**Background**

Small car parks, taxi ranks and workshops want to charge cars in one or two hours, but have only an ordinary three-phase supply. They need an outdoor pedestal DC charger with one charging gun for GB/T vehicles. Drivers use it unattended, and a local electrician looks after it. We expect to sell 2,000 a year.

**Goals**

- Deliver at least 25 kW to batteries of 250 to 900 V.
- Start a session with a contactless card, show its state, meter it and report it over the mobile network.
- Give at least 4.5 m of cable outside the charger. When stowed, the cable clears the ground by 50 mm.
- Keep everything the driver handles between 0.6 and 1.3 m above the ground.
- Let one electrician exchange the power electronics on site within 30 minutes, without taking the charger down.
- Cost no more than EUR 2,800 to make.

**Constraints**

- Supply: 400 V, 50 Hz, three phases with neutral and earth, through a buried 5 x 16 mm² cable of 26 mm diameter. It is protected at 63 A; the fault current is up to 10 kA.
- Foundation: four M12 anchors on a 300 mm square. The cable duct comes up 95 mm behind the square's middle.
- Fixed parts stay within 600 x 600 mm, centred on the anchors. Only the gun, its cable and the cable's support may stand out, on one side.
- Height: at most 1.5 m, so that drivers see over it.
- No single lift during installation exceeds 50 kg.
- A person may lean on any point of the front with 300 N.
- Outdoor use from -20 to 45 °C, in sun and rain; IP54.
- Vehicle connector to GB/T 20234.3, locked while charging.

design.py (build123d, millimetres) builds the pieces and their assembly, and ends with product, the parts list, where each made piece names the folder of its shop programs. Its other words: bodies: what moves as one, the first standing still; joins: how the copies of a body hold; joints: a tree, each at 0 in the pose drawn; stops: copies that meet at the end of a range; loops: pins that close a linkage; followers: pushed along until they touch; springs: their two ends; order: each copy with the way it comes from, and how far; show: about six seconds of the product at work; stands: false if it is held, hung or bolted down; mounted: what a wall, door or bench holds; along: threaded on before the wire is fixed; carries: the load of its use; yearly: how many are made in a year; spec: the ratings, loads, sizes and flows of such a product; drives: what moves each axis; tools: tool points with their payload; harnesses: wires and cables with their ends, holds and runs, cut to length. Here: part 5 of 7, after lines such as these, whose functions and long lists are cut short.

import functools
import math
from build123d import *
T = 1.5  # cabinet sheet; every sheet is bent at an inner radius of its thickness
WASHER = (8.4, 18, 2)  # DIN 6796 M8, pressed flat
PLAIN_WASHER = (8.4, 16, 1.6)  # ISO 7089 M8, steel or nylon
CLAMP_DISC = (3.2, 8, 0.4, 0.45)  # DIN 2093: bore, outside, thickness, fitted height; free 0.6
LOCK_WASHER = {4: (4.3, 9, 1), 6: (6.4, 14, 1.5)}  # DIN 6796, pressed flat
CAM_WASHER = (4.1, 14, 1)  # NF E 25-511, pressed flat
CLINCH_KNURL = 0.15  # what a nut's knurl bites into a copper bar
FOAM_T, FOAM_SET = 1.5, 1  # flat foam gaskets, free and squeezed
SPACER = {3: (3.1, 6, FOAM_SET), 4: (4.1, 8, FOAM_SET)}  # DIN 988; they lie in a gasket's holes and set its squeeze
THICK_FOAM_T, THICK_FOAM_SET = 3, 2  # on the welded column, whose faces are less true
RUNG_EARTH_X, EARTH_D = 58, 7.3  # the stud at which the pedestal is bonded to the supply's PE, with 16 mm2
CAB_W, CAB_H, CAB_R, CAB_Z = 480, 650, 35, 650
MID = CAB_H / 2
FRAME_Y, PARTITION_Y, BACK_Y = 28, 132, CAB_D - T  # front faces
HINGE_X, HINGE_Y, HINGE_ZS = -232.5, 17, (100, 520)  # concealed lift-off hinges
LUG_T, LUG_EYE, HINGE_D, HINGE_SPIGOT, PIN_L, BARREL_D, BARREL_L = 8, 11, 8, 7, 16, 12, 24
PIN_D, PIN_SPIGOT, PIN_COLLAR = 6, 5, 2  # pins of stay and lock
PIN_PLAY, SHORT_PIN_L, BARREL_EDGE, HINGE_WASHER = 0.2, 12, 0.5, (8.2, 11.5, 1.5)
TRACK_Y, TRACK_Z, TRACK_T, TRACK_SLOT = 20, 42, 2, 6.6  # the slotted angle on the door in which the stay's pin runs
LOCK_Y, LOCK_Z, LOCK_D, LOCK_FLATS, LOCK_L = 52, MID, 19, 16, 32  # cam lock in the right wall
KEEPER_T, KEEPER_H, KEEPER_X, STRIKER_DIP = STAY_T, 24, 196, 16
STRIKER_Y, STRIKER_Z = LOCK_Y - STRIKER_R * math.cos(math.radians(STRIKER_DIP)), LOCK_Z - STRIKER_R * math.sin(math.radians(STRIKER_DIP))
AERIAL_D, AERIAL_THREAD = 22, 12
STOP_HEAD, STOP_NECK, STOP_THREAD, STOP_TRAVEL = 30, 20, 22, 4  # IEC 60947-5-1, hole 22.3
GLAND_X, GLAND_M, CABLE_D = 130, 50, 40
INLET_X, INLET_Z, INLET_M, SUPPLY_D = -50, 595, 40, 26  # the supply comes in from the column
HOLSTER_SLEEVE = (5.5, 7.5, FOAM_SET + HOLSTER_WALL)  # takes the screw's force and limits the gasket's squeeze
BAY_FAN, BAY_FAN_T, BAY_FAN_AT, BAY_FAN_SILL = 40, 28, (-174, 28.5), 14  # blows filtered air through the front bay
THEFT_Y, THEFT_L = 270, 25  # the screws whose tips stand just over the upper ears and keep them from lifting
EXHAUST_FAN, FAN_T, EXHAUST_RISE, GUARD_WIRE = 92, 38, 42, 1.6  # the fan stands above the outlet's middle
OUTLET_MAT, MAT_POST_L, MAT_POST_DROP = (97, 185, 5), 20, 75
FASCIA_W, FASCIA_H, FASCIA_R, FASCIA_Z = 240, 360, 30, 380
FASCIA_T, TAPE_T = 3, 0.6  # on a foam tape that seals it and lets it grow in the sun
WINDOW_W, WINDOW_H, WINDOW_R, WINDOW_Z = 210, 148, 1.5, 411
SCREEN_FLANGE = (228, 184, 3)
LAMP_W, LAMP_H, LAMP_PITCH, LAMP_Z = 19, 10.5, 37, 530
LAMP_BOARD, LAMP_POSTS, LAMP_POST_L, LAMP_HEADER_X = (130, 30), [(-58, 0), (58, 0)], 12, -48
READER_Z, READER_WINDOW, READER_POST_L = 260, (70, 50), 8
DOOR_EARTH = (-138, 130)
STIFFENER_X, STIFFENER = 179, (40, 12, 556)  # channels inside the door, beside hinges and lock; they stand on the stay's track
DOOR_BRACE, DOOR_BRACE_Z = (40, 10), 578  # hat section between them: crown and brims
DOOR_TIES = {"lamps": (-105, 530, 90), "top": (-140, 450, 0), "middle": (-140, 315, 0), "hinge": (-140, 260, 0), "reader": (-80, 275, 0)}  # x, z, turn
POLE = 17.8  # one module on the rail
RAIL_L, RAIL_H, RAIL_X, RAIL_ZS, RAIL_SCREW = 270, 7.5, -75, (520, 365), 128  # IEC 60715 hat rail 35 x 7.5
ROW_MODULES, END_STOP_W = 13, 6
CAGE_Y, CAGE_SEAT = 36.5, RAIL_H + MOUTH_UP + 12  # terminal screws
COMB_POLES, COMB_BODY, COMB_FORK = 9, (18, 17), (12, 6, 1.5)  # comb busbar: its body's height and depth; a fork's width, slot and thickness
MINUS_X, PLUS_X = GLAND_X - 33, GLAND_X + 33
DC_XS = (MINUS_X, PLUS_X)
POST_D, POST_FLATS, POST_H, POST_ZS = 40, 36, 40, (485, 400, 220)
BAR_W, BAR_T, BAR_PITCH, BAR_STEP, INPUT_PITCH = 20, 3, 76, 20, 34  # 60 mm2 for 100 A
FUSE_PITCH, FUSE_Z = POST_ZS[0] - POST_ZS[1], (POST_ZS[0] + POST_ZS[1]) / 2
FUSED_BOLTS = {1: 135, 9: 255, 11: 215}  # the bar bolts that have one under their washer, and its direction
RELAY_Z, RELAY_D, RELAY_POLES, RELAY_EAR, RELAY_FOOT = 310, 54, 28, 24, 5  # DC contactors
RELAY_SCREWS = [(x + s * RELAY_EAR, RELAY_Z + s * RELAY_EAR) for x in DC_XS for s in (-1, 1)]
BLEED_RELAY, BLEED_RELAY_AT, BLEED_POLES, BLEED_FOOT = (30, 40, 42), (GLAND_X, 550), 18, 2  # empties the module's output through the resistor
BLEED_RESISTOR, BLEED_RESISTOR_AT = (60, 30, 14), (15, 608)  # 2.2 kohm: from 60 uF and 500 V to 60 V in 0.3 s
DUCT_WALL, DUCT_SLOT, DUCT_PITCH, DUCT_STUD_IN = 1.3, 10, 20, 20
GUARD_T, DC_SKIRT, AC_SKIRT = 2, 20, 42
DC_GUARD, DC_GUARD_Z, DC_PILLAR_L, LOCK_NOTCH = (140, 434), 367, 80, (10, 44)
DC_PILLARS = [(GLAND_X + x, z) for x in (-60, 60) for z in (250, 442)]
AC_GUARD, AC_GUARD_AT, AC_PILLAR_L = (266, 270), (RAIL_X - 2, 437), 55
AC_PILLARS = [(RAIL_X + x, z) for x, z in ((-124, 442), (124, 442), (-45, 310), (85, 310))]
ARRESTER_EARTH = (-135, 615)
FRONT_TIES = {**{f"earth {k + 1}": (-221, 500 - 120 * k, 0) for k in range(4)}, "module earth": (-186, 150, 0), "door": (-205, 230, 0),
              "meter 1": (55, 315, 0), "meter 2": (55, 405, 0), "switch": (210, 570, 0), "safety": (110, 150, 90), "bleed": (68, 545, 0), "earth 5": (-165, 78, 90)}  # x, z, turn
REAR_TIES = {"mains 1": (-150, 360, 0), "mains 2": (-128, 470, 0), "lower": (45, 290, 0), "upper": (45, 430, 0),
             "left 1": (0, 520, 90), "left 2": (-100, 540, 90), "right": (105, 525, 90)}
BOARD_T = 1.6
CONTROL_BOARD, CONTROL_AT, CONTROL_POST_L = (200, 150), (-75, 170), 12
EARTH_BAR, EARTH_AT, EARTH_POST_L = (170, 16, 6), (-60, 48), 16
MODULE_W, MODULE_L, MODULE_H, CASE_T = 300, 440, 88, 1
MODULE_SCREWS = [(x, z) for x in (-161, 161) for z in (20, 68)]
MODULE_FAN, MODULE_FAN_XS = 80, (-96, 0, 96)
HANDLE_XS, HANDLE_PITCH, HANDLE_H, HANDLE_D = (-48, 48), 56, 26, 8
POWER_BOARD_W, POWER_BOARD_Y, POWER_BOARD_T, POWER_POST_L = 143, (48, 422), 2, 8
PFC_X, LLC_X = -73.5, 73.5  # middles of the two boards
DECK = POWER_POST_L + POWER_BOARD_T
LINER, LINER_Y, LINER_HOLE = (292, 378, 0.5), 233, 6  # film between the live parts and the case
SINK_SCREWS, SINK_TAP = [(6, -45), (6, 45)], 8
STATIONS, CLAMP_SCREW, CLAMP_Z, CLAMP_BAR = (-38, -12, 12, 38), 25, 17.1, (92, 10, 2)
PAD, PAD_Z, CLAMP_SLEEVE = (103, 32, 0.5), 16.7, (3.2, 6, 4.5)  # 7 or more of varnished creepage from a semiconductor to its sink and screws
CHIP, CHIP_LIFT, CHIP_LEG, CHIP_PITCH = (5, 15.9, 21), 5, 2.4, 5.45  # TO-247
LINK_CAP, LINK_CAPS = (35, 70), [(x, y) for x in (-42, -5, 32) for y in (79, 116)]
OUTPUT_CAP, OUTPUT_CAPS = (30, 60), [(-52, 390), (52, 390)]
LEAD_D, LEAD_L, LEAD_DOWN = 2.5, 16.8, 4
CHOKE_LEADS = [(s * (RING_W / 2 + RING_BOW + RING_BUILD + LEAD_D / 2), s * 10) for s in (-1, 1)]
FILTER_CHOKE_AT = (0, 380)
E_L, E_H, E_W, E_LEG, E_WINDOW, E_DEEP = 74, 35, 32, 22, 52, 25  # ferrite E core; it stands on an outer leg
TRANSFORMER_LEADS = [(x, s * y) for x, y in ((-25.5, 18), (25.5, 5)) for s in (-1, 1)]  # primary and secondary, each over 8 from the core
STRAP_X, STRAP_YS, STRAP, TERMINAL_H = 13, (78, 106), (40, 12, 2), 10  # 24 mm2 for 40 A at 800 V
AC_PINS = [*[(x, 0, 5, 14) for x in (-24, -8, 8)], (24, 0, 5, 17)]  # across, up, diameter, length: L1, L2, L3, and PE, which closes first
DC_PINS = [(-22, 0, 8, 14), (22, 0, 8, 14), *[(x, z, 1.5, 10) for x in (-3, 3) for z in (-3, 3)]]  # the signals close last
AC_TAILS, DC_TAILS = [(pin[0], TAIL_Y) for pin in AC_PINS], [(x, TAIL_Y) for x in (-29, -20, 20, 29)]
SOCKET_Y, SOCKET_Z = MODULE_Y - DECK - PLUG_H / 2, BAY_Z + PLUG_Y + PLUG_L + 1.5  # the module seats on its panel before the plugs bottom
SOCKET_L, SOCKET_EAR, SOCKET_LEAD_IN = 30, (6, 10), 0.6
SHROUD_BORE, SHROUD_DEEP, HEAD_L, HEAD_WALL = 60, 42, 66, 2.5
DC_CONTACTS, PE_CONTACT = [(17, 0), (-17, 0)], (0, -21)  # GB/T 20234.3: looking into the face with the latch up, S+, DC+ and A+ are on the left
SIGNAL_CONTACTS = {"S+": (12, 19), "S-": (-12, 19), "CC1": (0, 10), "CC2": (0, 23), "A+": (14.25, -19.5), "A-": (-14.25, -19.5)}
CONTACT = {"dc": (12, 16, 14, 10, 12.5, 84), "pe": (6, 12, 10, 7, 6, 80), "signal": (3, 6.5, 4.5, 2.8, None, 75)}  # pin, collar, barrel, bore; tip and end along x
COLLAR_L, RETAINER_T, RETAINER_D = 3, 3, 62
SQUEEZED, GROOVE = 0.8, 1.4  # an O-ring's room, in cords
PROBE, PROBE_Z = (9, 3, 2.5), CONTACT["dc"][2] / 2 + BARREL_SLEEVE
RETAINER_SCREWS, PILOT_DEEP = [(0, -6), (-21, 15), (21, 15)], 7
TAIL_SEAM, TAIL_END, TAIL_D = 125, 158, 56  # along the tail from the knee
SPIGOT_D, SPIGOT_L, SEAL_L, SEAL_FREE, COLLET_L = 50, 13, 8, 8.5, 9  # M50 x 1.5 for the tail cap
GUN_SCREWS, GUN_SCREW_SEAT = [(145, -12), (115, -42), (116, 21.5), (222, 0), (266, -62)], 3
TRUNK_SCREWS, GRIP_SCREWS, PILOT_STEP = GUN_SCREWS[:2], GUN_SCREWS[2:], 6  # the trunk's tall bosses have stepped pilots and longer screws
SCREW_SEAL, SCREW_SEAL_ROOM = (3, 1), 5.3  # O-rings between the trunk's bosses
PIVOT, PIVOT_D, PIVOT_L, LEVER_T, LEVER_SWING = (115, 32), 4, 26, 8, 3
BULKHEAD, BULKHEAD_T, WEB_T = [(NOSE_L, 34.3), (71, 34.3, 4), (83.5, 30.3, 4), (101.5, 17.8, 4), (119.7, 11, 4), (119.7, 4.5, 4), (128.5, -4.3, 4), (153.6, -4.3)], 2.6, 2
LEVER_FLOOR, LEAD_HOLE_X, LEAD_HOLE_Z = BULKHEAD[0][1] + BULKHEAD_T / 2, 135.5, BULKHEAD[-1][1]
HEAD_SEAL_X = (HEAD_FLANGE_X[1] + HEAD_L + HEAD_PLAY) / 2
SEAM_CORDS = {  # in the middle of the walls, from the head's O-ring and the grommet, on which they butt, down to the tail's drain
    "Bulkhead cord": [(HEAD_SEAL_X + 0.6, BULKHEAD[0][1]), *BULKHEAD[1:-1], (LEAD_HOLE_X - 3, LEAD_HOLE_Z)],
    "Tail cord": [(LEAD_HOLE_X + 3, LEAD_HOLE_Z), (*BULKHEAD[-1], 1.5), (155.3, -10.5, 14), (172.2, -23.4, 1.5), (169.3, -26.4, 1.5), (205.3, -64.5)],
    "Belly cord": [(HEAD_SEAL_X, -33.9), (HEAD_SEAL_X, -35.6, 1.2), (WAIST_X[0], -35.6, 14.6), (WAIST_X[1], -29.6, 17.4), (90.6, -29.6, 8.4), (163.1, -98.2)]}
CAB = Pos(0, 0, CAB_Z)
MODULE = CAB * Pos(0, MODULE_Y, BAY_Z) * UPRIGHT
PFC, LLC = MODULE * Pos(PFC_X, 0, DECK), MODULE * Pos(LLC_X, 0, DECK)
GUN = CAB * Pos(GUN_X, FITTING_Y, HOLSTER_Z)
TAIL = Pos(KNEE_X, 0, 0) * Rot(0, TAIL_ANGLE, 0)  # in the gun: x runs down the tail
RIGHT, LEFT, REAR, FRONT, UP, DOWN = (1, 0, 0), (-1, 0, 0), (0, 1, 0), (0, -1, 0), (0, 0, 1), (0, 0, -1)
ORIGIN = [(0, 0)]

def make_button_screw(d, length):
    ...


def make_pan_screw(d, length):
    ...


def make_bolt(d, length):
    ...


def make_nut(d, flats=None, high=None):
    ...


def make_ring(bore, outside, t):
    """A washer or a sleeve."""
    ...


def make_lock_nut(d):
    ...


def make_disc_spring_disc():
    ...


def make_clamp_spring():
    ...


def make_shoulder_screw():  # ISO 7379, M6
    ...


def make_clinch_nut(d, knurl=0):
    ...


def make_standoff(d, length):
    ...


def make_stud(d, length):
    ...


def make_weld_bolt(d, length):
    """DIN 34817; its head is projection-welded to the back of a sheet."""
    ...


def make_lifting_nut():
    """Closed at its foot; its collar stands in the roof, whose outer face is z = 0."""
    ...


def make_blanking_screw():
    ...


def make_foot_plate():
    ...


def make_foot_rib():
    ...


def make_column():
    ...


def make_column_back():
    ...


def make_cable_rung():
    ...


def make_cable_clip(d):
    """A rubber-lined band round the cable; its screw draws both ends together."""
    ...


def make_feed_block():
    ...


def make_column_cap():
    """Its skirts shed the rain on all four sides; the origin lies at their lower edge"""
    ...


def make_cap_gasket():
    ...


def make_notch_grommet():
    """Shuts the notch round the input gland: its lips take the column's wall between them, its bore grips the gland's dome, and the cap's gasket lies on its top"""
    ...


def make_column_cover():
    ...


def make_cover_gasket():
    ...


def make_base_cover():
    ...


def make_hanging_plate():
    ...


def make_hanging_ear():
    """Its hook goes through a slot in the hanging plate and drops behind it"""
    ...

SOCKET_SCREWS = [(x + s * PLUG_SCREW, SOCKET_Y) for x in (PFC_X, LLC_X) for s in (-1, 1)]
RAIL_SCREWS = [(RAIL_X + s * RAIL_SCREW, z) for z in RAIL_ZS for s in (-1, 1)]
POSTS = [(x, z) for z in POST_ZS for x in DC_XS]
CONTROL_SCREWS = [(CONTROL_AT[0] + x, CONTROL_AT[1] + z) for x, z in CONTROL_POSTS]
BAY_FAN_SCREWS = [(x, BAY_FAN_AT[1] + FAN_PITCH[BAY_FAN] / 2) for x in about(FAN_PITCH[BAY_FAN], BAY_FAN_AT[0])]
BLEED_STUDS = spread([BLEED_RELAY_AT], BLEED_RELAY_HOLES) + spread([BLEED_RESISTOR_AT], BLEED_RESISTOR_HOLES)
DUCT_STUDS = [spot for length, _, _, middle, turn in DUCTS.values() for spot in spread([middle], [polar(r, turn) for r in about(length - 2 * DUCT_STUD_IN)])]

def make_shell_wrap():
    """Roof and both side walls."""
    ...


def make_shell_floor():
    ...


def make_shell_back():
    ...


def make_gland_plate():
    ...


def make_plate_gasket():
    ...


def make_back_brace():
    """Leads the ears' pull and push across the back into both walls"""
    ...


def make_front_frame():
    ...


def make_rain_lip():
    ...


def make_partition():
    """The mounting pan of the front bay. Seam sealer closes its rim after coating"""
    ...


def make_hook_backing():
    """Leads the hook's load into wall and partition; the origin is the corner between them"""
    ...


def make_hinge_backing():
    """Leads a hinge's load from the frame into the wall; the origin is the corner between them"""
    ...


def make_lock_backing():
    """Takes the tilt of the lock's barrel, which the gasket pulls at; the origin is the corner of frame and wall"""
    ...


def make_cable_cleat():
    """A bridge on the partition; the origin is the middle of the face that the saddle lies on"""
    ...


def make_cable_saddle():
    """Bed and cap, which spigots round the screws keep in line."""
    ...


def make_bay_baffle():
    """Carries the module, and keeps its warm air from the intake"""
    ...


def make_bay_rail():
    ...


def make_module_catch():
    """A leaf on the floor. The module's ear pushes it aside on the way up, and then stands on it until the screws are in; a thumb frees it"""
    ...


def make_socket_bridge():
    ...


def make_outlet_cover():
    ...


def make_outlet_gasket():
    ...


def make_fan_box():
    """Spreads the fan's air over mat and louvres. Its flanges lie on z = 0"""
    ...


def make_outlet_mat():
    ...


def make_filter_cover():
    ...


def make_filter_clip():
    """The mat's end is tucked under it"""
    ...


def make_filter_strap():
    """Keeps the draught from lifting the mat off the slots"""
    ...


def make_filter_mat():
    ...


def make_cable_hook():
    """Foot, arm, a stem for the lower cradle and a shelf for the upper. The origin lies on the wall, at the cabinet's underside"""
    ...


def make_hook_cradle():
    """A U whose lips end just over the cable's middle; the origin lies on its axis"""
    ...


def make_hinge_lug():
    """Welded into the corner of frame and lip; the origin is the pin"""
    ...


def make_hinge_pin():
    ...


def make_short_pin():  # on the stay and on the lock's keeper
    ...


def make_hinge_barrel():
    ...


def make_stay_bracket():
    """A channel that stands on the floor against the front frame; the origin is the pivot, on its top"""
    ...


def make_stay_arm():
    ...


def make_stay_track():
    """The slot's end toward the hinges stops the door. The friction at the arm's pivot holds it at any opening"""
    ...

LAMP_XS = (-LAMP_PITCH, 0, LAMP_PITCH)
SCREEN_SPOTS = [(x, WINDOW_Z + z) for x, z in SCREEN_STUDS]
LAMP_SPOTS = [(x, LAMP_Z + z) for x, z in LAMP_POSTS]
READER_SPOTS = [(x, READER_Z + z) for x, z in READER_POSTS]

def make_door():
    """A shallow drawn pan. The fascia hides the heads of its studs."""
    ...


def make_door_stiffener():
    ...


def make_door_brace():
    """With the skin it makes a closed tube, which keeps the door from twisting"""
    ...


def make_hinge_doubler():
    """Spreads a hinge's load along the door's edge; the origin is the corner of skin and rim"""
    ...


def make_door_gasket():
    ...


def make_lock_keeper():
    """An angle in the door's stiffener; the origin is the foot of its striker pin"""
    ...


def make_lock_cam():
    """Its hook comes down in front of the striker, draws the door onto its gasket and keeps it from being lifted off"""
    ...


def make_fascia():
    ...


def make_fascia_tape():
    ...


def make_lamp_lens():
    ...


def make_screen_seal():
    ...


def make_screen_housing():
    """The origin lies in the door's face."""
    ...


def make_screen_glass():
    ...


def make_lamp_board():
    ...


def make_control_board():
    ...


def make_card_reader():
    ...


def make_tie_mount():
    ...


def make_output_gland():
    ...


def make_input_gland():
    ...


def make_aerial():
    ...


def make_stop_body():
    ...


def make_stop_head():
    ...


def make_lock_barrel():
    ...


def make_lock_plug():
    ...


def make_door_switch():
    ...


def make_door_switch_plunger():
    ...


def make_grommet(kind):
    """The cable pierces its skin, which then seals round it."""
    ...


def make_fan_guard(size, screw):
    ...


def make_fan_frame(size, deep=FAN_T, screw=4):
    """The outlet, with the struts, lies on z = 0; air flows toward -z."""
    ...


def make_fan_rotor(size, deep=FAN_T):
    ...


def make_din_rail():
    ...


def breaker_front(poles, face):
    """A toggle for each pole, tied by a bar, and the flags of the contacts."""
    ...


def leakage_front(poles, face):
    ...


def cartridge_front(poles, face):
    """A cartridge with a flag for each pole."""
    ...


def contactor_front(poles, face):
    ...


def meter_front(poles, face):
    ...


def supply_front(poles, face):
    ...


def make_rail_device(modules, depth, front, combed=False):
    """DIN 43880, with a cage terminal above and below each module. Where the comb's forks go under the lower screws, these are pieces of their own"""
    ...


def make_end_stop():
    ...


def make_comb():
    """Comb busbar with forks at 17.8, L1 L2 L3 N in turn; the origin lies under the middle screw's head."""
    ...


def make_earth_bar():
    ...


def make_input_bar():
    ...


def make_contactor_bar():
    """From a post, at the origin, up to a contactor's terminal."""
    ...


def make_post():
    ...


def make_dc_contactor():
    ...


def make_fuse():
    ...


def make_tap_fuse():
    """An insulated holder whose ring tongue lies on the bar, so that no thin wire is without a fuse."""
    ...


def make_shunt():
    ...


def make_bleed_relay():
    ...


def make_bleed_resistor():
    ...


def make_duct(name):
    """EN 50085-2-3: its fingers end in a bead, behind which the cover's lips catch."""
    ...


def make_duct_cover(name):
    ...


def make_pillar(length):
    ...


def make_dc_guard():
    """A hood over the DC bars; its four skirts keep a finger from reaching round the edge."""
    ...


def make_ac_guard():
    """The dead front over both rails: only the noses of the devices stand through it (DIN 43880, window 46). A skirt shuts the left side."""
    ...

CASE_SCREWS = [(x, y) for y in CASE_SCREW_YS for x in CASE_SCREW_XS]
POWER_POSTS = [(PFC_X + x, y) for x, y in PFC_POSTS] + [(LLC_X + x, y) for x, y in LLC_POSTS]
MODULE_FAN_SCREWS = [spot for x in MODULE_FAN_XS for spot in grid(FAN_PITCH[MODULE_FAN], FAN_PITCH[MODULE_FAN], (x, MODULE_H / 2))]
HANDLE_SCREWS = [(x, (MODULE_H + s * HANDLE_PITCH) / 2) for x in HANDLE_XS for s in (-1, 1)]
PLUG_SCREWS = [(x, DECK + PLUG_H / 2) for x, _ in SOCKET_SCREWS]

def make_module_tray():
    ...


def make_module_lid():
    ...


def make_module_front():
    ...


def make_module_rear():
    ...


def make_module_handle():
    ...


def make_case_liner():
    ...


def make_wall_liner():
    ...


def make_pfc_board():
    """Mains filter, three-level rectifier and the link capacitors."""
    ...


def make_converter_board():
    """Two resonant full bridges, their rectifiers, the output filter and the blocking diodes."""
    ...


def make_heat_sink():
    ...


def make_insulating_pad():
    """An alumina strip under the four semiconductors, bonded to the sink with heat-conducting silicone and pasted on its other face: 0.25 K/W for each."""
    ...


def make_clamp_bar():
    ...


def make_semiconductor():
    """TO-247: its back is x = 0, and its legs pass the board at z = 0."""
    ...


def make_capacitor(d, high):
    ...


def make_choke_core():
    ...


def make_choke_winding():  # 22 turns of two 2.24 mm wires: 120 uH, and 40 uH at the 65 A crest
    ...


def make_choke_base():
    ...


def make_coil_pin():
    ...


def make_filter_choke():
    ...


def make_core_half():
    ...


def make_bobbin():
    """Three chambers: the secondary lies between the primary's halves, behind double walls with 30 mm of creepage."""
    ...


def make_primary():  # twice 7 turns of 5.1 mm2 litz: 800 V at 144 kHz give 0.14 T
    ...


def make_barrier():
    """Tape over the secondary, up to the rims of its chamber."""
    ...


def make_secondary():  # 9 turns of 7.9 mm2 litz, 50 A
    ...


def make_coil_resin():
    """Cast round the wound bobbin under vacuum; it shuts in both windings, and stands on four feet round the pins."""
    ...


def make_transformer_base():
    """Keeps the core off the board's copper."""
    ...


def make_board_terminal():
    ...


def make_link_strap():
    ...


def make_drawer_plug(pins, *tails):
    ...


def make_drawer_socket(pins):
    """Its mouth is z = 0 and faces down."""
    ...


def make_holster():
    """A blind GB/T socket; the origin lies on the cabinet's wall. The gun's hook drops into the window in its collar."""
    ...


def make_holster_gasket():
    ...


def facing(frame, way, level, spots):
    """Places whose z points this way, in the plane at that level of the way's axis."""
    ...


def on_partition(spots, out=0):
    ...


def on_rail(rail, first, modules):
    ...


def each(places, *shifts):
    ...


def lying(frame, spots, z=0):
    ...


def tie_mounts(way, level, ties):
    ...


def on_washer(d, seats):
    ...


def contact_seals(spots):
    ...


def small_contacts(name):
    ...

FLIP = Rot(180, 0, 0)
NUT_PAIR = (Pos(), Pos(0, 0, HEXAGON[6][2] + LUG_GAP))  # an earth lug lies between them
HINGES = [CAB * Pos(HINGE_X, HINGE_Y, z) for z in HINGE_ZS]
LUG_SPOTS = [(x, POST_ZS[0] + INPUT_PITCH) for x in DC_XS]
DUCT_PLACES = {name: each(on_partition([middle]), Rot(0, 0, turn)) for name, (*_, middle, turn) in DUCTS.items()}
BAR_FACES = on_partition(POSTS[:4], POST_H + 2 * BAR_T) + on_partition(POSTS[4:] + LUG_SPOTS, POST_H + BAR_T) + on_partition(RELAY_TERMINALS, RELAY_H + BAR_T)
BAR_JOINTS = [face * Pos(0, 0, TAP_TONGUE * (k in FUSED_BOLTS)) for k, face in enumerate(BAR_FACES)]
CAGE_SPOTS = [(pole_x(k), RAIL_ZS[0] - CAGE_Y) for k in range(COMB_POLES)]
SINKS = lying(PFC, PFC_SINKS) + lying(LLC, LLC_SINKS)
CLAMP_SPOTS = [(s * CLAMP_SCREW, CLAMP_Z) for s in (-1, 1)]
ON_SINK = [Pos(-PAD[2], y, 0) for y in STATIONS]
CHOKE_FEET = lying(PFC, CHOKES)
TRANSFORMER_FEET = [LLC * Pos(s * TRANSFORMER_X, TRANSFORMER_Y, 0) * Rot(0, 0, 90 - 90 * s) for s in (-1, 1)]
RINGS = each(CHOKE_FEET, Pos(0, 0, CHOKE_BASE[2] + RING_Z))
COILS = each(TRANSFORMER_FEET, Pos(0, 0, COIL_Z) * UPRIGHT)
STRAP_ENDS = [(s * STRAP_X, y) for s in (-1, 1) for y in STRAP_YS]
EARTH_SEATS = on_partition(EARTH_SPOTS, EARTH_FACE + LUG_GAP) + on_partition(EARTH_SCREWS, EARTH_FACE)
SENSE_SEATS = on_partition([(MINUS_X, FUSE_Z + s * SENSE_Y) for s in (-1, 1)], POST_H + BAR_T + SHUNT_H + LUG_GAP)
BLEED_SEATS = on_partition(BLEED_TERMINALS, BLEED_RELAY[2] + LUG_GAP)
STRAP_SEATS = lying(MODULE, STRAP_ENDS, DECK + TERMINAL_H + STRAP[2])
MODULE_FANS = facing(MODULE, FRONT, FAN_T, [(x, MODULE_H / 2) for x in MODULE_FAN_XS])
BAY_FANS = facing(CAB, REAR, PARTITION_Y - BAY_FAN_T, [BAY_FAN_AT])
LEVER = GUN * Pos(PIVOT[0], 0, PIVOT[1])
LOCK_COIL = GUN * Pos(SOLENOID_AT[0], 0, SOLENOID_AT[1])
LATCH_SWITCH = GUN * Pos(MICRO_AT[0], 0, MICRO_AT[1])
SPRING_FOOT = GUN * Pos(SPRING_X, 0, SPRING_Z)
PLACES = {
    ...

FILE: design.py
    "Bay fan nut": each(on_partition(BAY_FAN_SCREWS, -T), FLIP),
    "Bay fan frame": BAY_FANS,
    "Bay fan rotor": BAY_FANS,
    "Bay fan guard": each(BAY_FANS, FLIP),
    "Bay fan screw": on_partition(BAY_FAN_SCREWS, BAY_FAN_T + GUARD_WIRE),
    # door
    "Door": [CAB],
    "Door stiffener": [CAB * Pos(s * STIFFENER_X, T, TRACK_Z + TRACK_T) for s in (-1, 1)],
    "Door brace": [CAB * Pos(0, T, DOOR_BRACE_Z)],
    "Hinge doubler": [CAB * Pos(T - CAB_W / 2, T, z + BARREL_L / 2) for z in HINGE_ZS],
    "Hinge barrel": each(HINGES, Pos(0, 0, PIN_COLLAR + HINGE_WASHER[2])),
    "Lock keeper": [CAB * Pos(KEEPER_X, STRIKER_Y, STRIKER_Z)],
    "Striker pin": facing(CAB, RIGHT, KEEPER_X, [(STRIKER_Y, STRIKER_Z)]),
    "Stay track": [CAB * Pos(0, 0, TRACK_Z)],
    "Door gasket": [CAB * Pos(0, T, MID)],
    "Fascia tape": facing(CAB, FRONT, 0, [(0, FASCIA_Z)]),
    "Fascia": facing(CAB, FRONT, -TAPE_T, [(0, FASCIA_Z)]),
    "Power lens": facing(CAB, FRONT, -TAPE_T, [(LAMP_XS[0], LAMP_Z)]),
    "Charge lens": facing(CAB, FRONT, -TAPE_T, [(LAMP_XS[1], LAMP_Z)]),
    "Fault lens": facing(CAB, FRONT, -TAPE_T, [(LAMP_XS[2], LAMP_Z)]),
    "Screen stud": facing(CAB, REAR, 0, SCREEN_SPOTS),
    "Screen seal": facing(CAB, FRONT, T, [(0, WINDOW_Z)]),
    "Screen spacer": facing(CAB, REAR, T, SCREEN_SPOTS),
    "Touch screen": facing(CAB, FRONT, 0, [(0, WINDOW_Z)]),
    "Screen glass": facing(CAB, FRONT, 0, [(0, WINDOW_Z)]),
    "Screen nut": facing(CAB, REAR, T + FOAM_SET + SCREEN_FLANGE[2], SCREEN_SPOTS),
    "Lamp standoff": facing(CAB, REAR, 0, LAMP_SPOTS),
    "Lamp board": facing(CAB, FRONT, LAMP_POST_L + BOARD_T, [(0, LAMP_Z)]),
    "Lamp board screw": facing(CAB, REAR, LAMP_POST_L + BOARD_T, LAMP_SPOTS),
    "Reader standoff": facing(CAB, REAR, 0, READER_SPOTS),
    "Card reader": facing(CAB, FRONT, READER_POST_L, [(0, READER_Z)]),
    "Reader screw": facing(CAB, REAR, READER_POST_L + BOARD_T, READER_SPOTS),
    "Door earth stud": facing(CAB, REAR, T, [DOOR_EARTH]),
    "Door earth nut": each(facing(CAB, REAR, T, [DOOR_EARTH]), *NUT_PAIR),
    "Door tie mount": tie_mounts(REAR, T, DOOR_TIES),
    # switchgear
    "DIN rail": on_partition([(RAIL_X, z) for z in RAIL_ZS]),
    "Rail screw": on_partition(RAIL_SCREWS, 1),
    "End stop": on_partition([(RAIL_X + s * (ROW_MODULES * POLE + END_STOP_W) / 2, z) for z in RAIL_ZS for s in (-1, 1)]),
    "Leakage breaker": on_rail(0, 0, 4),
    "Surge arrester": on_rail(0, 4, 4),
    "Auxiliary breaker": on_rail(0, 8, 1),
    "Energy meter": on_rail(0, 9, 4),
    "AC contactor": on_rail(1, 0, 3),
    "Control supply": on_rail(1, 3, 4),
    "Vehicle supply": on_rail(1, 7, 6),
    "Comb busbar": on_partition([CAGE_SPOTS[COMB_POLES // 2]], CAGE_SEAT),
    "Terminal screw": on_partition(CAGE_SPOTS, CAGE_SEAT),
    "Earth bar": on_partition([EARTH_AT], EARTH_POST_L - T),
    "Earth washer": EARTH_SEATS,
    "Earth screw": on_washer(6, EARTH_SEATS),
    "Insulator": on_partition(POSTS),
    "DC contactor": on_partition([(x, RELAY_Z) for x in DC_XS]),
    "Contactor screw": on_partition(RELAY_SCREWS, RELAY_FOOT),
    "Input bar": on_partition(POSTS[:2], POST_H),
    "Contactor bar": each(on_partition(POSTS[2:4], POST_H), Rot(0, 0, 180)) + on_partition(POSTS[4:], POST_H),
    "Fuse": on_partition([(PLUS_X, FUSE_Z)], POST_H + BAR_T),
    "Shunt": on_partition([(MINUS_X, FUSE_Z)], POST_H + BAR_T),
    "Tap fuse": [BAR_FACES[k] * Rot(0, 0, turn) for k, turn in FUSED_BOLTS.items()],
    "Sense washer": SENSE_SEATS,
    "Sense screw": on_washer(4, SENSE_SEATS),
    "Conical washer": BAR_JOINTS,
    "Bar bolt": each(BAR_JOINTS, Pos(0, 0, WASHER[2])),
    "Lug nut": each(on_partition(LUG_SPOTS, POST_H), FLIP),
    "Bleed relay": on_partition([BLEED_RELAY_AT]),
    "Bleed washer": BLEED_SEATS,
    "Bleed screw": on_washer(4, BLEED_SEATS),
    "Bleed resistor": on_partition([BLEED_RESISTOR_AT]),
    "Board duct": DUCT_PLACES["board"],
    "Board duct cover": DUCT_PLACES["board"],
    "Side duct": DUCT_PLACES["side"],
    "Side duct cover": DUCT_PLACES["side"],
    "Panel nut": on_partition(BLEED_STUDS, BLEED_FOOT) + on_partition(DUCT_STUDS, DUCT_WALL),
    "Long pillar": on_partition(DC_PILLARS),
    "Short pillar": on_partition(AC_PILLARS),
    "DC guard": on_partition([(GLAND_X, DC_GUARD_Z)], DC_PILLAR_L),
    "AC guard": on_partition([AC_GUARD_AT], AC_PILLAR_L),
    "Guard screw": on_partition(DC_PILLARS, DC_PILLAR_L + GUARD_T) + on_partition(AC_PILLARS, AC_PILLAR_L + GUARD_T),
    "Arrester earth stud": on_partition([ARRESTER_EARTH], -T),
    "Arrester earth nut": each(on_partition([ARRESTER_EARTH]), *NUT_PAIR),
    "Front tie mount": tie_mounts(FRONT, PARTITION_Y, FRONT_TIES),
    "Rear tie mount": tie_mounts(REAR, PARTITION_Y + T, REAR_TIES),
    "Control board": on_partition([CONTROL_AT], CONTROL_POST_L - T),
    "Control board screw": on_partition(CONTROL_SCREWS, CONTROL_POST_L - T + BOARD_T),
    "AC socket": [CAB * Pos(PFC_X, SOCKET_Y, SOCKET_Z)],
    "DC socket": [CAB * Pos(LLC_X, SOCKET_Y, SOCKET_Z)],
    "Socket screw": facing(CAB, UP, SOCKET_Z + SOCKET_EAR[1], SOCKET_SCREWS),
    # power module
    "Module tray": [MODULE],
    "Module lid": [MODULE * Pos(0, 0, MODULE_H)],
    "Module front": [MODULE * Pos(0, -T, 0)],
    "Module rear": [MODULE * Pos(0, MODULE_L, 0)],
    "Tray nut": facing(MODULE, UP, CASE_T + T, CASE_SCREWS),
    "Lid nut": facing(MODULE, DOWN, MODULE_H - CASE_T - T, CASE_SCREWS),
    "Tray screw": facing(MODULE, DOWN, 0, CASE_SCREWS),
    "Lid screw": facing(MODULE, UP, MODULE_H, CASE_SCREWS),
    "Module screw": facing(MODULE, FRONT, -T, MODULE_SCREWS),
    "Module handle": facing(MODULE, FRONT, -T, [(x, MODULE_H / 2) for x in HANDLE_XS]),
    "Handle screw": facing(MODULE, REAR, 0, HANDLE_SCREWS),
    "Module fan frame": MODULE_FANS,
    "Module fan rotor": MODULE_FANS,
    "Module fan screw": facing(MODULE, FRONT, -T, MODULE_FAN_SCREWS),
    "Module fan nut": facing(MODULE, REAR, FAN_T, MODULE_FAN_SCREWS),
    "Power standoff": lying(MODULE, POWER_POSTS),
    "Case liner": each([MODULE], Pos(0, 0, CASE_T), Pos(0, 0, MODULE_H - CASE_T - LINER[2])),
    "Wall liner": [MODULE * Pos(s * (MODULE_W / 2 - 2 * CASE_T - 0.1), LINER_Y, MODULE_H / 2) * Rot(0, -90 * s, 0) for s in (-1, 1)],
    "PFC board": [PFC * Pos(0, 0, -POWER_BOARD_T)],
    "Converter board": [LLC * Pos(0, 0, -POWER_BOARD_T)],
    "Power board screw": lying(MODULE, POWER_POSTS, DECK),
    "Heat sink": SINKS,
    "Insulating pad": SINKS,
    "Clamp sleeve": each(SINKS, *facing(Pos(), LEFT, -PAD[2], CLAMP_SPOTS)),
    "PFC transistor": each(SINKS[:3], *ON_SINK[1:3]),
    "PFC diode": each(SINKS[:3], *ON_SINK[::3]),
    "Bridge transistor": each(SINKS[3:5], *ON_SINK),
    "Rectifier diode": each(SINKS[5:7], *ON_SINK),
    "Blocking diode": each(SINKS[7:], *ON_SINK),
    "Clamp bar": each(SINKS, Pos(-PAD[2] - CHIP[0], 0, CLAMP_Z)),
    "Clamp spring": each(SINKS, *facing(Pos(), LEFT, -PAD[2] - CHIP[0] - CLAMP_BAR[2], CLAMP_SPOTS)),
    "Clamp screw": each(SINKS, *facing(Pos(), LEFT, -PAD[2] - CHIP[0] - CLAMP_BAR[2] - CLAMP_DISC[3], CLAMP_SPOTS)),
    "Sink screw": each(SINKS, *facing(Pos(), DOWN, -POWER_BOARD_T, SINK_SCREWS)),
    "Link capacitor": lying(PFC, LINK_CAPS),
    "Output capacitor": lying(LLC, OUTPUT_CAPS),
    "Filter choke": lying(PFC, [FILTER_CHOKE_AT]),
    "Choke core": RINGS,
    "Choke winding": RINGS,
    "Choke base": CHOKE_FEET,
    "Choke pin": each(CHOKE_FEET, *lying(Pos(), CHOKE_LEADS)),
    "Transformer core": each(COILS, Pos(0, 0, -E_H), Pos(0, 0, E_H) * FLIP),
    "Bobbin": COILS,
    "Primary winding": COILS,
    "Winding barrier": COILS,
    "Secondary winding": COILS,
    "Transformer pin": each(TRANSFORMER_FEET, *lying(Pos(), TRANSFORMER_LEADS)),
    "Coil resin": COILS,
    "Transformer base": TRANSFORMER_FEET,
    "Link terminal": lying(MODULE, STRAP_ENDS, DECK),
    "Link strap": lying(MODULE, [(0, y) for y in STRAP_YS], DECK + TERMINAL_H),
    "Strap washer": STRAP_SEATS,
    "Strap screw": on_washer(4, STRAP_SEATS),
    "AC plug": [PFC],
    "DC plug": [LLC],
    "Plug screw": facing(MODULE, REAR, MODULE_L, PLUG_SCREWS),
    # gun
    "Gun front shell": [GUN],
    "Gun rear shell": [GUN],
    "Gun screw": facing(GUN, REAR, GUN_SCREW_SEAT, GRIP_SCREWS),
    "Long gun screw": facing(GUN, REAR, GUN_SCREW_SEAT, TRUNK_SCREWS),
    "Gun screw seal": facing(GUN, REAR, SQUEEZED * SCREW_SEAL[1] / 2, TRUNK_SCREWS),
    "Gun head": [GUN],
    "Contact retainer": [GUN * Pos(HEAD_L, 0, 0)],
    "Retainer screw": facing(GUN, RIGHT, HEAD_L + RETAINER_T, RETAINER_SCREWS),
    "Power contact": [GUN * Pos(HEAD_L, *spot) for spot in DC_CONTACTS],
    "Pin cap": [GUN * Pos(CONTACT["dc"][4], *spot) for spot in DC_CONTACTS],
    "Earth contact": [GUN * Pos(HEAD_L, *PE_CONTACT)],
    "Signal contact": small_contacts("Signal contact"),
    "Auxiliary contact": small_contacts("Auxiliary contact"),
    "CC1 contact": small_contacts("CC1 contact"),
    "CC2 contact": small_contacts("CC2 contact"),
    "Power contact seal": contact_seals(DC_CONTACTS),
    "Earth contact seal": contact_seals([PE_CONTACT]),
    "Signal contact seal": contact_seals(SIGNAL_CONTACTS.values()),
    "Head seal": facing(GUN, RIGHT, HEAD_SEAL_X, ORIGIN),
    "Gun grommet": [GUN * Pos(LEAD_HOLE_X, 0, LEAD_HOLE_Z + BULKHEAD_T / 2)],
    "Barrel sleeve": facing(GUN, RIGHT, HEAD_L + RETAINER_T, DC_CONTACTS),
    "Temperature probe": [GUN * Pos(HEAD_L + RETAINER_T, y, PROBE_Z) for y, _ in DC_CONTACTS],
    "Coding resistor": [GUN * Pos(HEAD_L + RETAINER_T, 0, 0)],
    "Gun potting": [GUN * Pos(HEAD_L + RETAINER_T, 0, 0)],
    **{name: [GUN] for name in SEAM_CORDS},
    "Latch lever": [LEVER],
    "Latch pin": facing(GUN, REAR, -PIVOT_L / 2, [PIVOT]),
    "Latch spring": [SPRING_FOOT],
    "Lock solenoid": [LOCK_COIL],
    "Lock pin": [LOCK_COIL],
    "Latch switch": [LATCH_SWITCH],
    "Latch switch plunger": [LATCH_SWITCH],
    "Cable seal": [GUN * TAIL * Pos(TAIL_SEAM + SPIGOT_L + (SEAL_L - SEAL_FREE) / 2, 0, 0)],
    "Cable clamp": [GUN * TAIL * Pos(TAIL_SEAM + SPIGOT_L + SEAL_L, 0, 0)],
    "Tail nipple": [GUN * TAIL * Pos(TAIL_SEAM, 0, 0)],
    "Tail cap": [GUN * TAIL * Pos(TAIL_SEAM, 0, 0)],
}


def placed(name, piece):
    return [place * piece for place in PLACES[name]]


if __name__ == "__main__":
    assembly = Compound(children=[
        *placed("Foot plate", make_foot_plate()),  # Foot plate
        *placed("Foot rib", make_foot_rib()),  # Foot rib
        *placed("Column", make_column()),  # Column
        *placed("Column back", make_column_back()),  # Column back
        *placed("Cable rung", make_cable_rung()),  # Cable rung
        *placed("Column cap", make_column_cap()),  # Column cap
        *placed("Cap gasket", make_cap_gasket()),  # Cap gasket
        *placed("Notch grommet", make_notch_grommet()),  # Notch grommet
        *placed("Column cover", make_column_cover()),  # Column cover
        *placed("Cover gasket", make_cover_gasket()),  # Cover gasket
        *placed("Cover spacer", make_ring(*SPACER[3][:2], THICK_FOAM_SET)),  # Cover spacer
        *placed("Base cover", make_base_cover()),  # Base cover
        *placed("Hanging plate", make_hanging_plate()),  # Hanging plate
        *placed("Cover nut", make_clinch_nut(3)),  # Cover nut
        *placed("Cover screw", make_button_screw(3, 8)),  # Cover screw
        *placed("Cap nut", make_clinch_nut(4)),  # Cap nut
        *placed("Cap screw", make_button_screw(4, 8)),  # Cap screw
        *placed("Base screw", make_button_screw(4, 8)),  # Base screw
        *placed("Hanger nut", make_clinch_nut(6)),  # Hanger nut
        *placed("Hanger screw", make_button_screw(6, 12)),  # Hanger screw
        *placed("Anti-theft nut", make_clinch_nut(6)),  # Anti-theft nut
        *placed("Anti-theft screw", make_button_screw(6, THEFT_L)),  # Anti-theft screw
        *placed("Pedestal earth stud", make_stud(6, 16)),  # Pedestal earth stud
        *placed("Pedestal earth nut", make_nut(6)),  # Pedestal earth nut
        *placed("Supply clip", make_cable_clip(SUPPLY_D)),  # Supply clip
        *placed("Earth clip", make_cable_clip(EARTH_D)),  # Earth clip
        *placed("Clip nut", make_clinch_nut(5)),  # Clip nut
        *placed("Clip screw", make_button_screw(5, 12)),  # Clip screw
        *placed("Supply terminals", make_feed_block()),  # Supply terminals
        *placed("Block nut", make_clinch_nut(5)),  # Block nut
        *placed("Block screw", make_button_screw(5, 12)),  # Block screw
        *placed("Shell wrap", make_shell_wrap()),  # Shell wrap
        *placed("Shell floor", make_shell_floor()),  # Shell floor
        *placed("Shell back", make_shell_back()),  # Shell back
        *placed("Front frame", make_front_frame()),  # Front frame
        *placed("Rain lip", make_rain_lip()),  # Rain lip
        *placed("Partition", make_partition()),  # Partition
        *placed("Hook backing", make_hook_backing()),  # Hook backing
        *placed("Hinge backing", make_hinge_backing()),  # Hinge backing
        *placed("Lock backing", make_lock_backing()),  # Lock backing
        *placed("Cable cleat", make_cable_cleat()),  # Cable cleat
        *placed("Bay baffle", make_bay_baffle()),  # Bay baffle
        *placed("Bay rail", make_bay_rail()),  # Bay rail
        *placed("Socket bridge", make_socket_bridge()),  # Socket bridge
        *placed("Back brace", make_back_brace()),  # Back brace
        *placed("Hanging ear", make_hanging_ear()),  # Hanging ear
        *placed("Hinge lug", make_hinge_lug()),  # Hinge lug
        *placed("Hinge pin", make_hinge_pin()),  # Hinge pin
        *placed("Hinge washer", make_ring(*HINGE_WASHER)),  # Hinge washer
        *placed("Stay bracket", make_stay_bracket()),  # Stay bracket
        *placed("Stay arm", make_stay_arm()),  # Stay arm
        *placed("Stay pin", make_short_pin()),  # Stay pin
        *placed("Stay friction washer", make_ring(*PLAIN_WASHER)),  # Stay friction washer
        *placed("Stay washer", make_ring(*PLAIN_WASHER)),  # Stay washer
        *placed("Stay disc spring", make_disc_spring_disc()),  # Stay disc spring
        *placed("Stay screw", make_shoulder_screw()),  # Stay screw
        *placed("Stay nut", make_lock_nut(6)),  # Stay nut
        *placed("Outlet nut", make_clinch_nut(3)),  # Outlet nut
        *placed("Lifting nut", make_lifting_nut()),  # Lifting nut
        *placed("Blanking screw", make_blanking_screw()),  # Blanking screw
        *placed("Holster nut", make_clinch_nut(5)),  # Holster nut
        *placed("Hook nut", make_clinch_nut(6)),  # Hook nut
        *placed("Cleat nut", make_clinch_nut(6)),  # Cleat nut
        *placed("Floor nut", make_clinch_nut(4)),  # Floor nut
        *placed("Baffle nut", make_clinch_nut(5)),  # Baffle nut
        *placed("Module catch", make_module_catch()),  # Module catch
        *placed("Catch screw", make_button_screw(4, 10)),  # Catch screw
        *placed("Catch nut", make_lock_nut(4)),  # Catch nut
        *placed("Bridge nut", make_clinch_nut(4)),  # Bridge nut
        *placed("Rail nut", make_clinch_nut(4)),  # Rail nut
        *placed("Contactor nut", make_clinch_nut(5)),  # Contactor nut
        *placed("Post stud", make_weld_bolt(8, 12)),  # Post stud
        *placed("Pillar stud", make_stud(4, 12)),  # Pillar stud
        *placed("Panel stud", make_stud(4, 8)),  # Panel stud
        *placed("Control standoff", make_standoff(3, CONTROL_POST_L)),  # Control standoff
        *placed("Earth standoff", make_standoff(6, EARTH_POST_L)),  # Earth standoff
        *placed("Outlet cover", make_outlet_cover()),  # Outlet cover
        *placed("Outlet gasket", make_outlet_gasket()),  # Outlet gasket
        *placed("Outlet spacer", make_ring(*SPACER[3])),  # Outlet spacer
        *placed("Outlet mat", make_outlet_mat()),  # Outlet mat
        *placed("Fan box", make_fan_box()),  # Fan box
        *placed("Fan box stud", make_stud(4, 8)),  # Fan box stud
        *placed("Fan box nut", make_lock_nut(4)),  # Fan box nut
        *placed("Fan standoff", make_standoff(4, MAT_POST_L)),  # Fan standoff
        *placed("Outlet screw", make_button_screw(3, 6)),  # Outlet screw
        *placed("Exhaust fan frame", make_fan_frame(EXHAUST_FAN)),  # Exhaust fan frame
        *placed("Exhaust fan rotor", make_fan_rotor(EXHAUST_FAN)),  # Exhaust fan rotor
        *placed("Fan guard", make_fan_guard(EXHAUST_FAN, 4)),  # Fan guard
        *placed("Exhaust fan screw", make_button_screw(4, 45)),  # Exhaust fan screw
        *placed("Filter cover", make_filter_cover()),  # Filter cover
        *placed("Filter clip", make_filter_clip()),  # Filter clip
        *placed("Filter strap", make_filter_strap()),  # Filter strap
        *placed("Filter mat", make_filter_mat()),  # Filter mat
        *placed("Filter screw", make_button_screw(4, 8)),  # Filter screw
        *placed("Holster", make_holster()),  # Holster
        *placed("Holster gasket", make_holster_gasket()),  # Holster gasket
        *placed("Holster sleeve", make_ring(*HOLSTER_SLEEVE)),  # Holster sleeve
        *placed("Holster screw", make_button_screw(5, 12)),  # Holster screw
        *placed("Cable hook", make_cable_hook()),  # Cable hook
        *placed("Hook cradle", make_hook_cradle()),  # Hook cradle
        *placed("Hook bolt", make_bolt(6, 16)),  # Hook bolt
        *placed("Aerial", make_aerial()),  # Aerial
        *placed("Aerial nut", make_nut(AERIAL_THREAD, 16, 3)),  # Aerial nut
        *placed("Emergency stop body", make_stop_body()),  # Emergency stop body
        *placed("Emergency stop head", make_stop_head()),  # Emergency stop head
        *placed("Emergency stop nut", make_nut(STOP_THREAD, 26, 3)),  # Emergency stop nut
        *placed("Lock barrel", make_lock_barrel()),  # Lock barrel
        *placed("Lock plug", make_lock_plug()),  # Lock plug
        *placed("Lock nut", make_nut(LOCK_D, 22, 3)),  # Lock nut
        *placed("Lock cam", make_lock_cam()),  # Lock cam
        *placed("Cam washer", make_ring(*CAM_WASHER)),  # Cam washer
        *placed("Cam screw", make_button_screw(4, 10)),  # Cam screw
        *placed("Output gland", make_output_gland()),  # Output gland
        *placed("Output locknut", make_nut(GLAND_M, 60, 5)),  # Output locknut
        *placed("Cable saddle", make_cable_saddle()),  # Cable saddle
        *placed("Saddle screw", make_pan_screw(6, 40)),  # Saddle screw
        *placed("Gland plate", make_gland_plate()),  # Gland plate
        *placed("Plate gasket", make_plate_gasket()),  # Plate gasket
        *placed("Plate spacer", make_ring(*SPACER[3])),  # Plate spacer
        *placed("Plate nut", make_clinch_nut(3)),  # Plate nut
        *placed("Plate screw", make_button_screw(3, 6)),  # Plate screw
        *placed("Input gland", make_input_gland()),  # Input gland
        *placed("Input locknut", make_nut(INLET_M, 46, 5)),  # Input locknut
        *placed("Door switch", make_door_switch()),  # Door switch
        *placed("Door switch plunger", make_door_switch_plunger()),  # Door switch plunger
        *placed("Door switch nut", make_nut(12, 16, 3)),  # Door switch nut
        *placed("Supply grommet", make_grommet("supply")),  # Supply grommet
        *placed("Mains grommet", make_grommet("mains")),  # Mains grommet
        *placed("Core grommet", make_grommet("core")),  # Core grommet
        *placed("Signal grommet", make_grommet("signal")),  # Signal grommet
        *placed("Bay fan nut", make_clinch_nut(3)),  # Bay fan nut
        *placed("Bay fan frame", make_fan_frame(BAY_FAN, BAY_FAN_T, 3)),  # Bay fan frame
        *placed("Bay fan rotor", make_fan_rotor(BAY_FAN, BAY_FAN_T)),  # Bay fan rotor
        *placed("Bay fan guard", make_fan_guard(BAY_FAN, 3)),  # Bay fan guard
        *placed("Bay fan screw", make_pan_screw(3, 35)),  # Bay fan screw
        *placed("Door", make_door()),  # Door
        *placed("Door stiffener", make_door_stiffener()),  # Door stiffener
        *placed("Door brace", make_door_brace()),  # Door brace

        *placed("Hinge doubler", make_hinge_doubler()),  # Hinge doubler
        *placed("Hinge barrel", make_hinge_barrel()),  # Hinge barrel
        *placed("Lock keeper", make_lock_keeper()),  # Lock keeper
        *placed("Striker pin", make_short_pin()),  # Striker pin
        *placed("Stay track", make_stay_track()),  # Stay track
        *placed("Door gasket", make_door_gasket()),  # Door gasket
        *placed("Fascia tape", make_fascia_tape()),  # Fascia tape
        *placed("Fascia", make_fascia()),  # Fascia
        *placed("Power lens", make_lamp_lens()),  # Power lens
        *placed("Charge lens", make_lamp_lens()),  # Charge lens
        *placed("Fault lens", make_lamp_lens()),  # Fault lens
        *placed("Screen stud", make_stud(4, 12)),  # Screen stud
        *placed("Screen seal", make_screen_seal()),  # Screen seal
        *placed("Screen spacer", make_ring(*SPACER[4])),  # Screen spacer
        *placed("Touch screen", make_screen_housing()),  # Touch screen
        *placed("Screen glass", make_screen_glass()),  # Screen glass
        *placed("Screen nut", make_nut(4)),  # Screen nut
        *placed("Lamp standoff", make_standoff(3, LAMP_POST_L)),  # Lamp standoff
        *placed("Lamp board", make_lamp_board()),  # Lamp board
        *placed("Lamp board screw", make_pan_screw(3, 8)),  # Lamp board screw
        *placed("Reader standoff", make_standoff(3, READER_POST_L)),  # Reader standoff
        *placed("Card reader", make_card_reader()),  # Card reader
        *placed("Reader screw", make_pan_screw(3, 8)),  # Reader screw
        *placed("Door earth stud", make_stud(6, 16)),  # Door earth stud
        *placed("Door earth nut", make_nut(6)),  # Door earth nut
        *placed("Door tie mount", make_tie_mount()),  # Door tie mount
        *placed("DIN rail", make_din_rail()),  # DIN rail
        *placed("Rail screw", make_pan_screw(4, 8)),  # Rail screw
        *placed("End stop", make_end_stop()),  # End stop
        *placed("Leakage breaker", make_rail_device(4, 68, leakage_front, combed=True)),  # Leakage breaker
        *placed("Surge arrester", make_rail_device(4, 66, cartridge_front, combed=True)),  # Surge arrester
        *placed("Auxiliary breaker", make_rail_device(1, 68, breaker_front, combed=True)),  # Auxiliary breaker
        *placed("Energy meter", make_rail_device(4, 65, meter_front)),  # Energy meter
        *placed("AC contactor", make_rail_device(3, 62, contactor_front)),  # AC contactor
        *placed("Control supply", make_rail_device(4, 55, supply_front)),  # Control supply
        *placed("Vehicle supply", make_rail_device(6, 55, supply_front)),  # Vehicle supply
        *placed("Comb busbar", make_comb()),  # Comb busbar
        *placed("Terminal screw", make_pan_screw(5, 8)),  # Terminal screw
        *placed("Earth bar", make_earth_bar()),  # Earth bar
        *placed("Earth washer", make_ring(*LOCK_WASHER[6])),  # Earth washer
        *placed("Earth screw", make_pan_screw(6, 16)),  # Earth screw
        *placed("Insulator", make_post()),  # Insulator
        *placed("DC contactor", make_dc_contactor()),  # DC contactor
        *placed("Contactor screw", make_button_screw(5, 12)),  # Contactor screw
        *placed("Input bar", make_input_bar()),  # Input bar
        *placed("Contactor bar", make_contactor_bar()),  # Contactor bar
        *placed("Fuse", make_fuse()),  # Fuse
        *placed("Shunt", make_shunt()),  # Shunt
        *placed("Tap fuse", make_tap_fuse()),  # Tap fuse
        *placed("Sense washer", make_ring(*LOCK_WASHER[4])),  # Sense washer
        *placed("Sense screw", make_pan_screw(4, 8)),  # Sense screw
        *placed("Conical washer", make_ring(*WASHER)),  # Conical washer
        *placed("Bar bolt", make_bolt(8, 18)),  # Bar bolt
        *placed("Lug nut", make_clinch_nut(8, CLINCH_KNURL)),  # Lug nut
        *placed("Bleed relay", make_bleed_relay()),  # Bleed relay
        *placed("Bleed washer", make_ring(*LOCK_WASHER[4])),  # Bleed washer
        *placed("Bleed screw", make_pan_screw(4, 8)),  # Bleed screw
        *placed("Bleed resistor", make_bleed_resistor()),  # Bleed resistor
        *placed("Board duct", make_duct("board")),  # Board duct
        *placed("Board duct cover", make_duct_cover("board")),  # Board duct cover
        *placed("Side duct", make_duct("side")),  # Side duct
        *placed("Side duct cover", make_duct_cover("side")),  # Side duct cover
        *placed("Panel nut", make_nut(4)),  # Panel nut
        *placed("Long pillar", make_pillar(DC_PILLAR_L)),  # Long pillar
        *placed("Short pillar", make_pillar(AC_PILLAR_L)),  # Short pillar
        *placed("DC guard", make_dc_guard()),  # DC guard
        *placed("AC guard", make_ac_guard()),  # AC guard
        *placed("Guard screw", make_pan_screw(4, 12)),  # Guard screw
        *placed("Arrester earth stud", make_stud(6, 16)),  # Arrester earth stud
        *placed("Arrester earth nut", make_nut(6)),  # Arrester earth nut
        *placed("Front tie mount", make_tie_mount()),  # Front tie mount
        *placed("Rear tie mount", make_tie_mount()),  # Rear tie mount
        *placed("Control board", make_control_board()),  # Control board
        *placed("Control board screw", make_pan_screw(3, 8)),  # Control board screw
        *placed("AC socket", make_drawer_socket(AC_PINS)),  # AC socket
        *placed("DC socket", make_drawer_socket(DC_PINS)),  # DC socket
        *placed("Socket screw", make_button_screw(4, 10)),  # Socket screw
        *placed("Module tray", make_module_tray()),  # Module tray
        *placed("Module lid", make_module_lid()),  # Module lid
        *placed("Module front", make_module_front()),  # Module front
        *placed("Module rear", make_module_rear()),  # Module rear
        *placed("Tray nut", make_clinch_nut(3)),  # Tray nut
        *placed("Lid nut", make_clinch_nut(3)),  # Lid nut
        *placed("Tray screw", make_button_screw(3, 6)),  # Tray screw
        *placed("Lid screw", make_button_screw(3, 6)),  # Lid screw
        *placed("Module screw", make_button_screw(5, 12)),  # Module screw
        *placed("Module handle", make_module_handle()),  # Module handle
        *placed("Handle screw", make_pan_screw(4, 8)),  # Handle screw
        *placed("Module fan frame", make_fan_frame(MODULE_FAN)),  # Module fan frame
        *placed("Module fan rotor", make_fan_rotor(MODULE_FAN)),  # Module fan rotor
        *placed("Module fan screw", make_button_screw(4, 45)),  # Module fan screw
        *placed("Module fan nut", make_lock_nut(4)),  # Module fan nut
        *placed("Power standoff", make_standoff(3, POWER_POST_L)),  # Power standoff
        *placed("Case liner", make_case_liner()),  # Case liner
        *placed("Wall liner", make_wall_liner()),  # Wall liner
        *placed("PFC board", make_pfc_board()),  # PFC board
        *placed("Converter board", make_converter_board()),  # Converter board
        *placed("Power board screw", make_pan_screw(3, 8)),  # Power board screw
        *placed("Heat sink", make_heat_sink()),  # Heat sink
        *placed("Insulating pad", make_insulating_pad()),  # Insulating pad
        *placed("Clamp sleeve", make_ring(*CLAMP_SLEEVE)),  # Clamp sleeve
        *placed("PFC transistor", make_semiconductor()),  # PFC transistor
        *placed("PFC diode", make_semiconductor()),  # PFC diode
        *placed("Bridge transistor", make_semiconductor()),  # Bridge transistor
        *placed("Rectifier diode", make_semiconductor()),  # Rectifier diode
        *placed("Blocking diode", make_semiconductor()),  # Blocking diode
        *placed("Clamp bar", make_clamp_bar()),  # Clamp bar
        *placed("Clamp spring", make_clamp_spring()),  # Clamp spring
        *placed("Clamp screw", make_pan_screw(3, 12)),  # Clamp screw
        *placed("Sink screw", make_pan_screw(3, 8)),  # Sink screw
        *placed("Link capacitor", make_capacitor(*LINK_CAP)),  # Link capacitor
        *placed("Output capacitor", make_capacitor(*OUTPUT_CAP)),  # Output capacitor
        *placed("Filter choke", make_filter_choke()),  # Filter choke
        *placed("Choke core", make_choke_core()),  # Choke core
        *placed("Choke winding", make_choke_winding()),  # Choke winding
        *placed("Choke base", make_choke_base()),  # Choke base
        *placed("Choke pin", make_coil_pin()),  # Choke pin
        *placed("Transformer core", make_core_half()),  # Transformer core
        *placed("Bobbin", make_bobbin()),  # Bobbin
        *placed("Primary winding", make_primary()),  # Primary winding
        *placed("Winding barrier", make_barrier()),  # Winding barrier
        *placed("Secondary winding", make_secondary()),  # Secondary winding
        *placed("Transformer pin", make_coil_pin()),  # Transformer pin
        *placed("Coil resin", make_coil_resin()),  # Coil resin
        *placed("Transformer base", make_transformer_base()),  # Transformer base
        *placed("Link terminal", make_board_terminal()),  # Link terminal
        *placed("Link strap", make_link_strap()),  # Link strap
        *placed("Strap washer", make_ring(*LOCK_WASHER[4])),  # Strap washer
        *placed("Strap screw", make_pan_screw(4, 8)),  # Strap screw
        *placed("AC plug", make_drawer_plug(AC_PINS, (AC_TAILS, LEAD_D))),  # AC plug
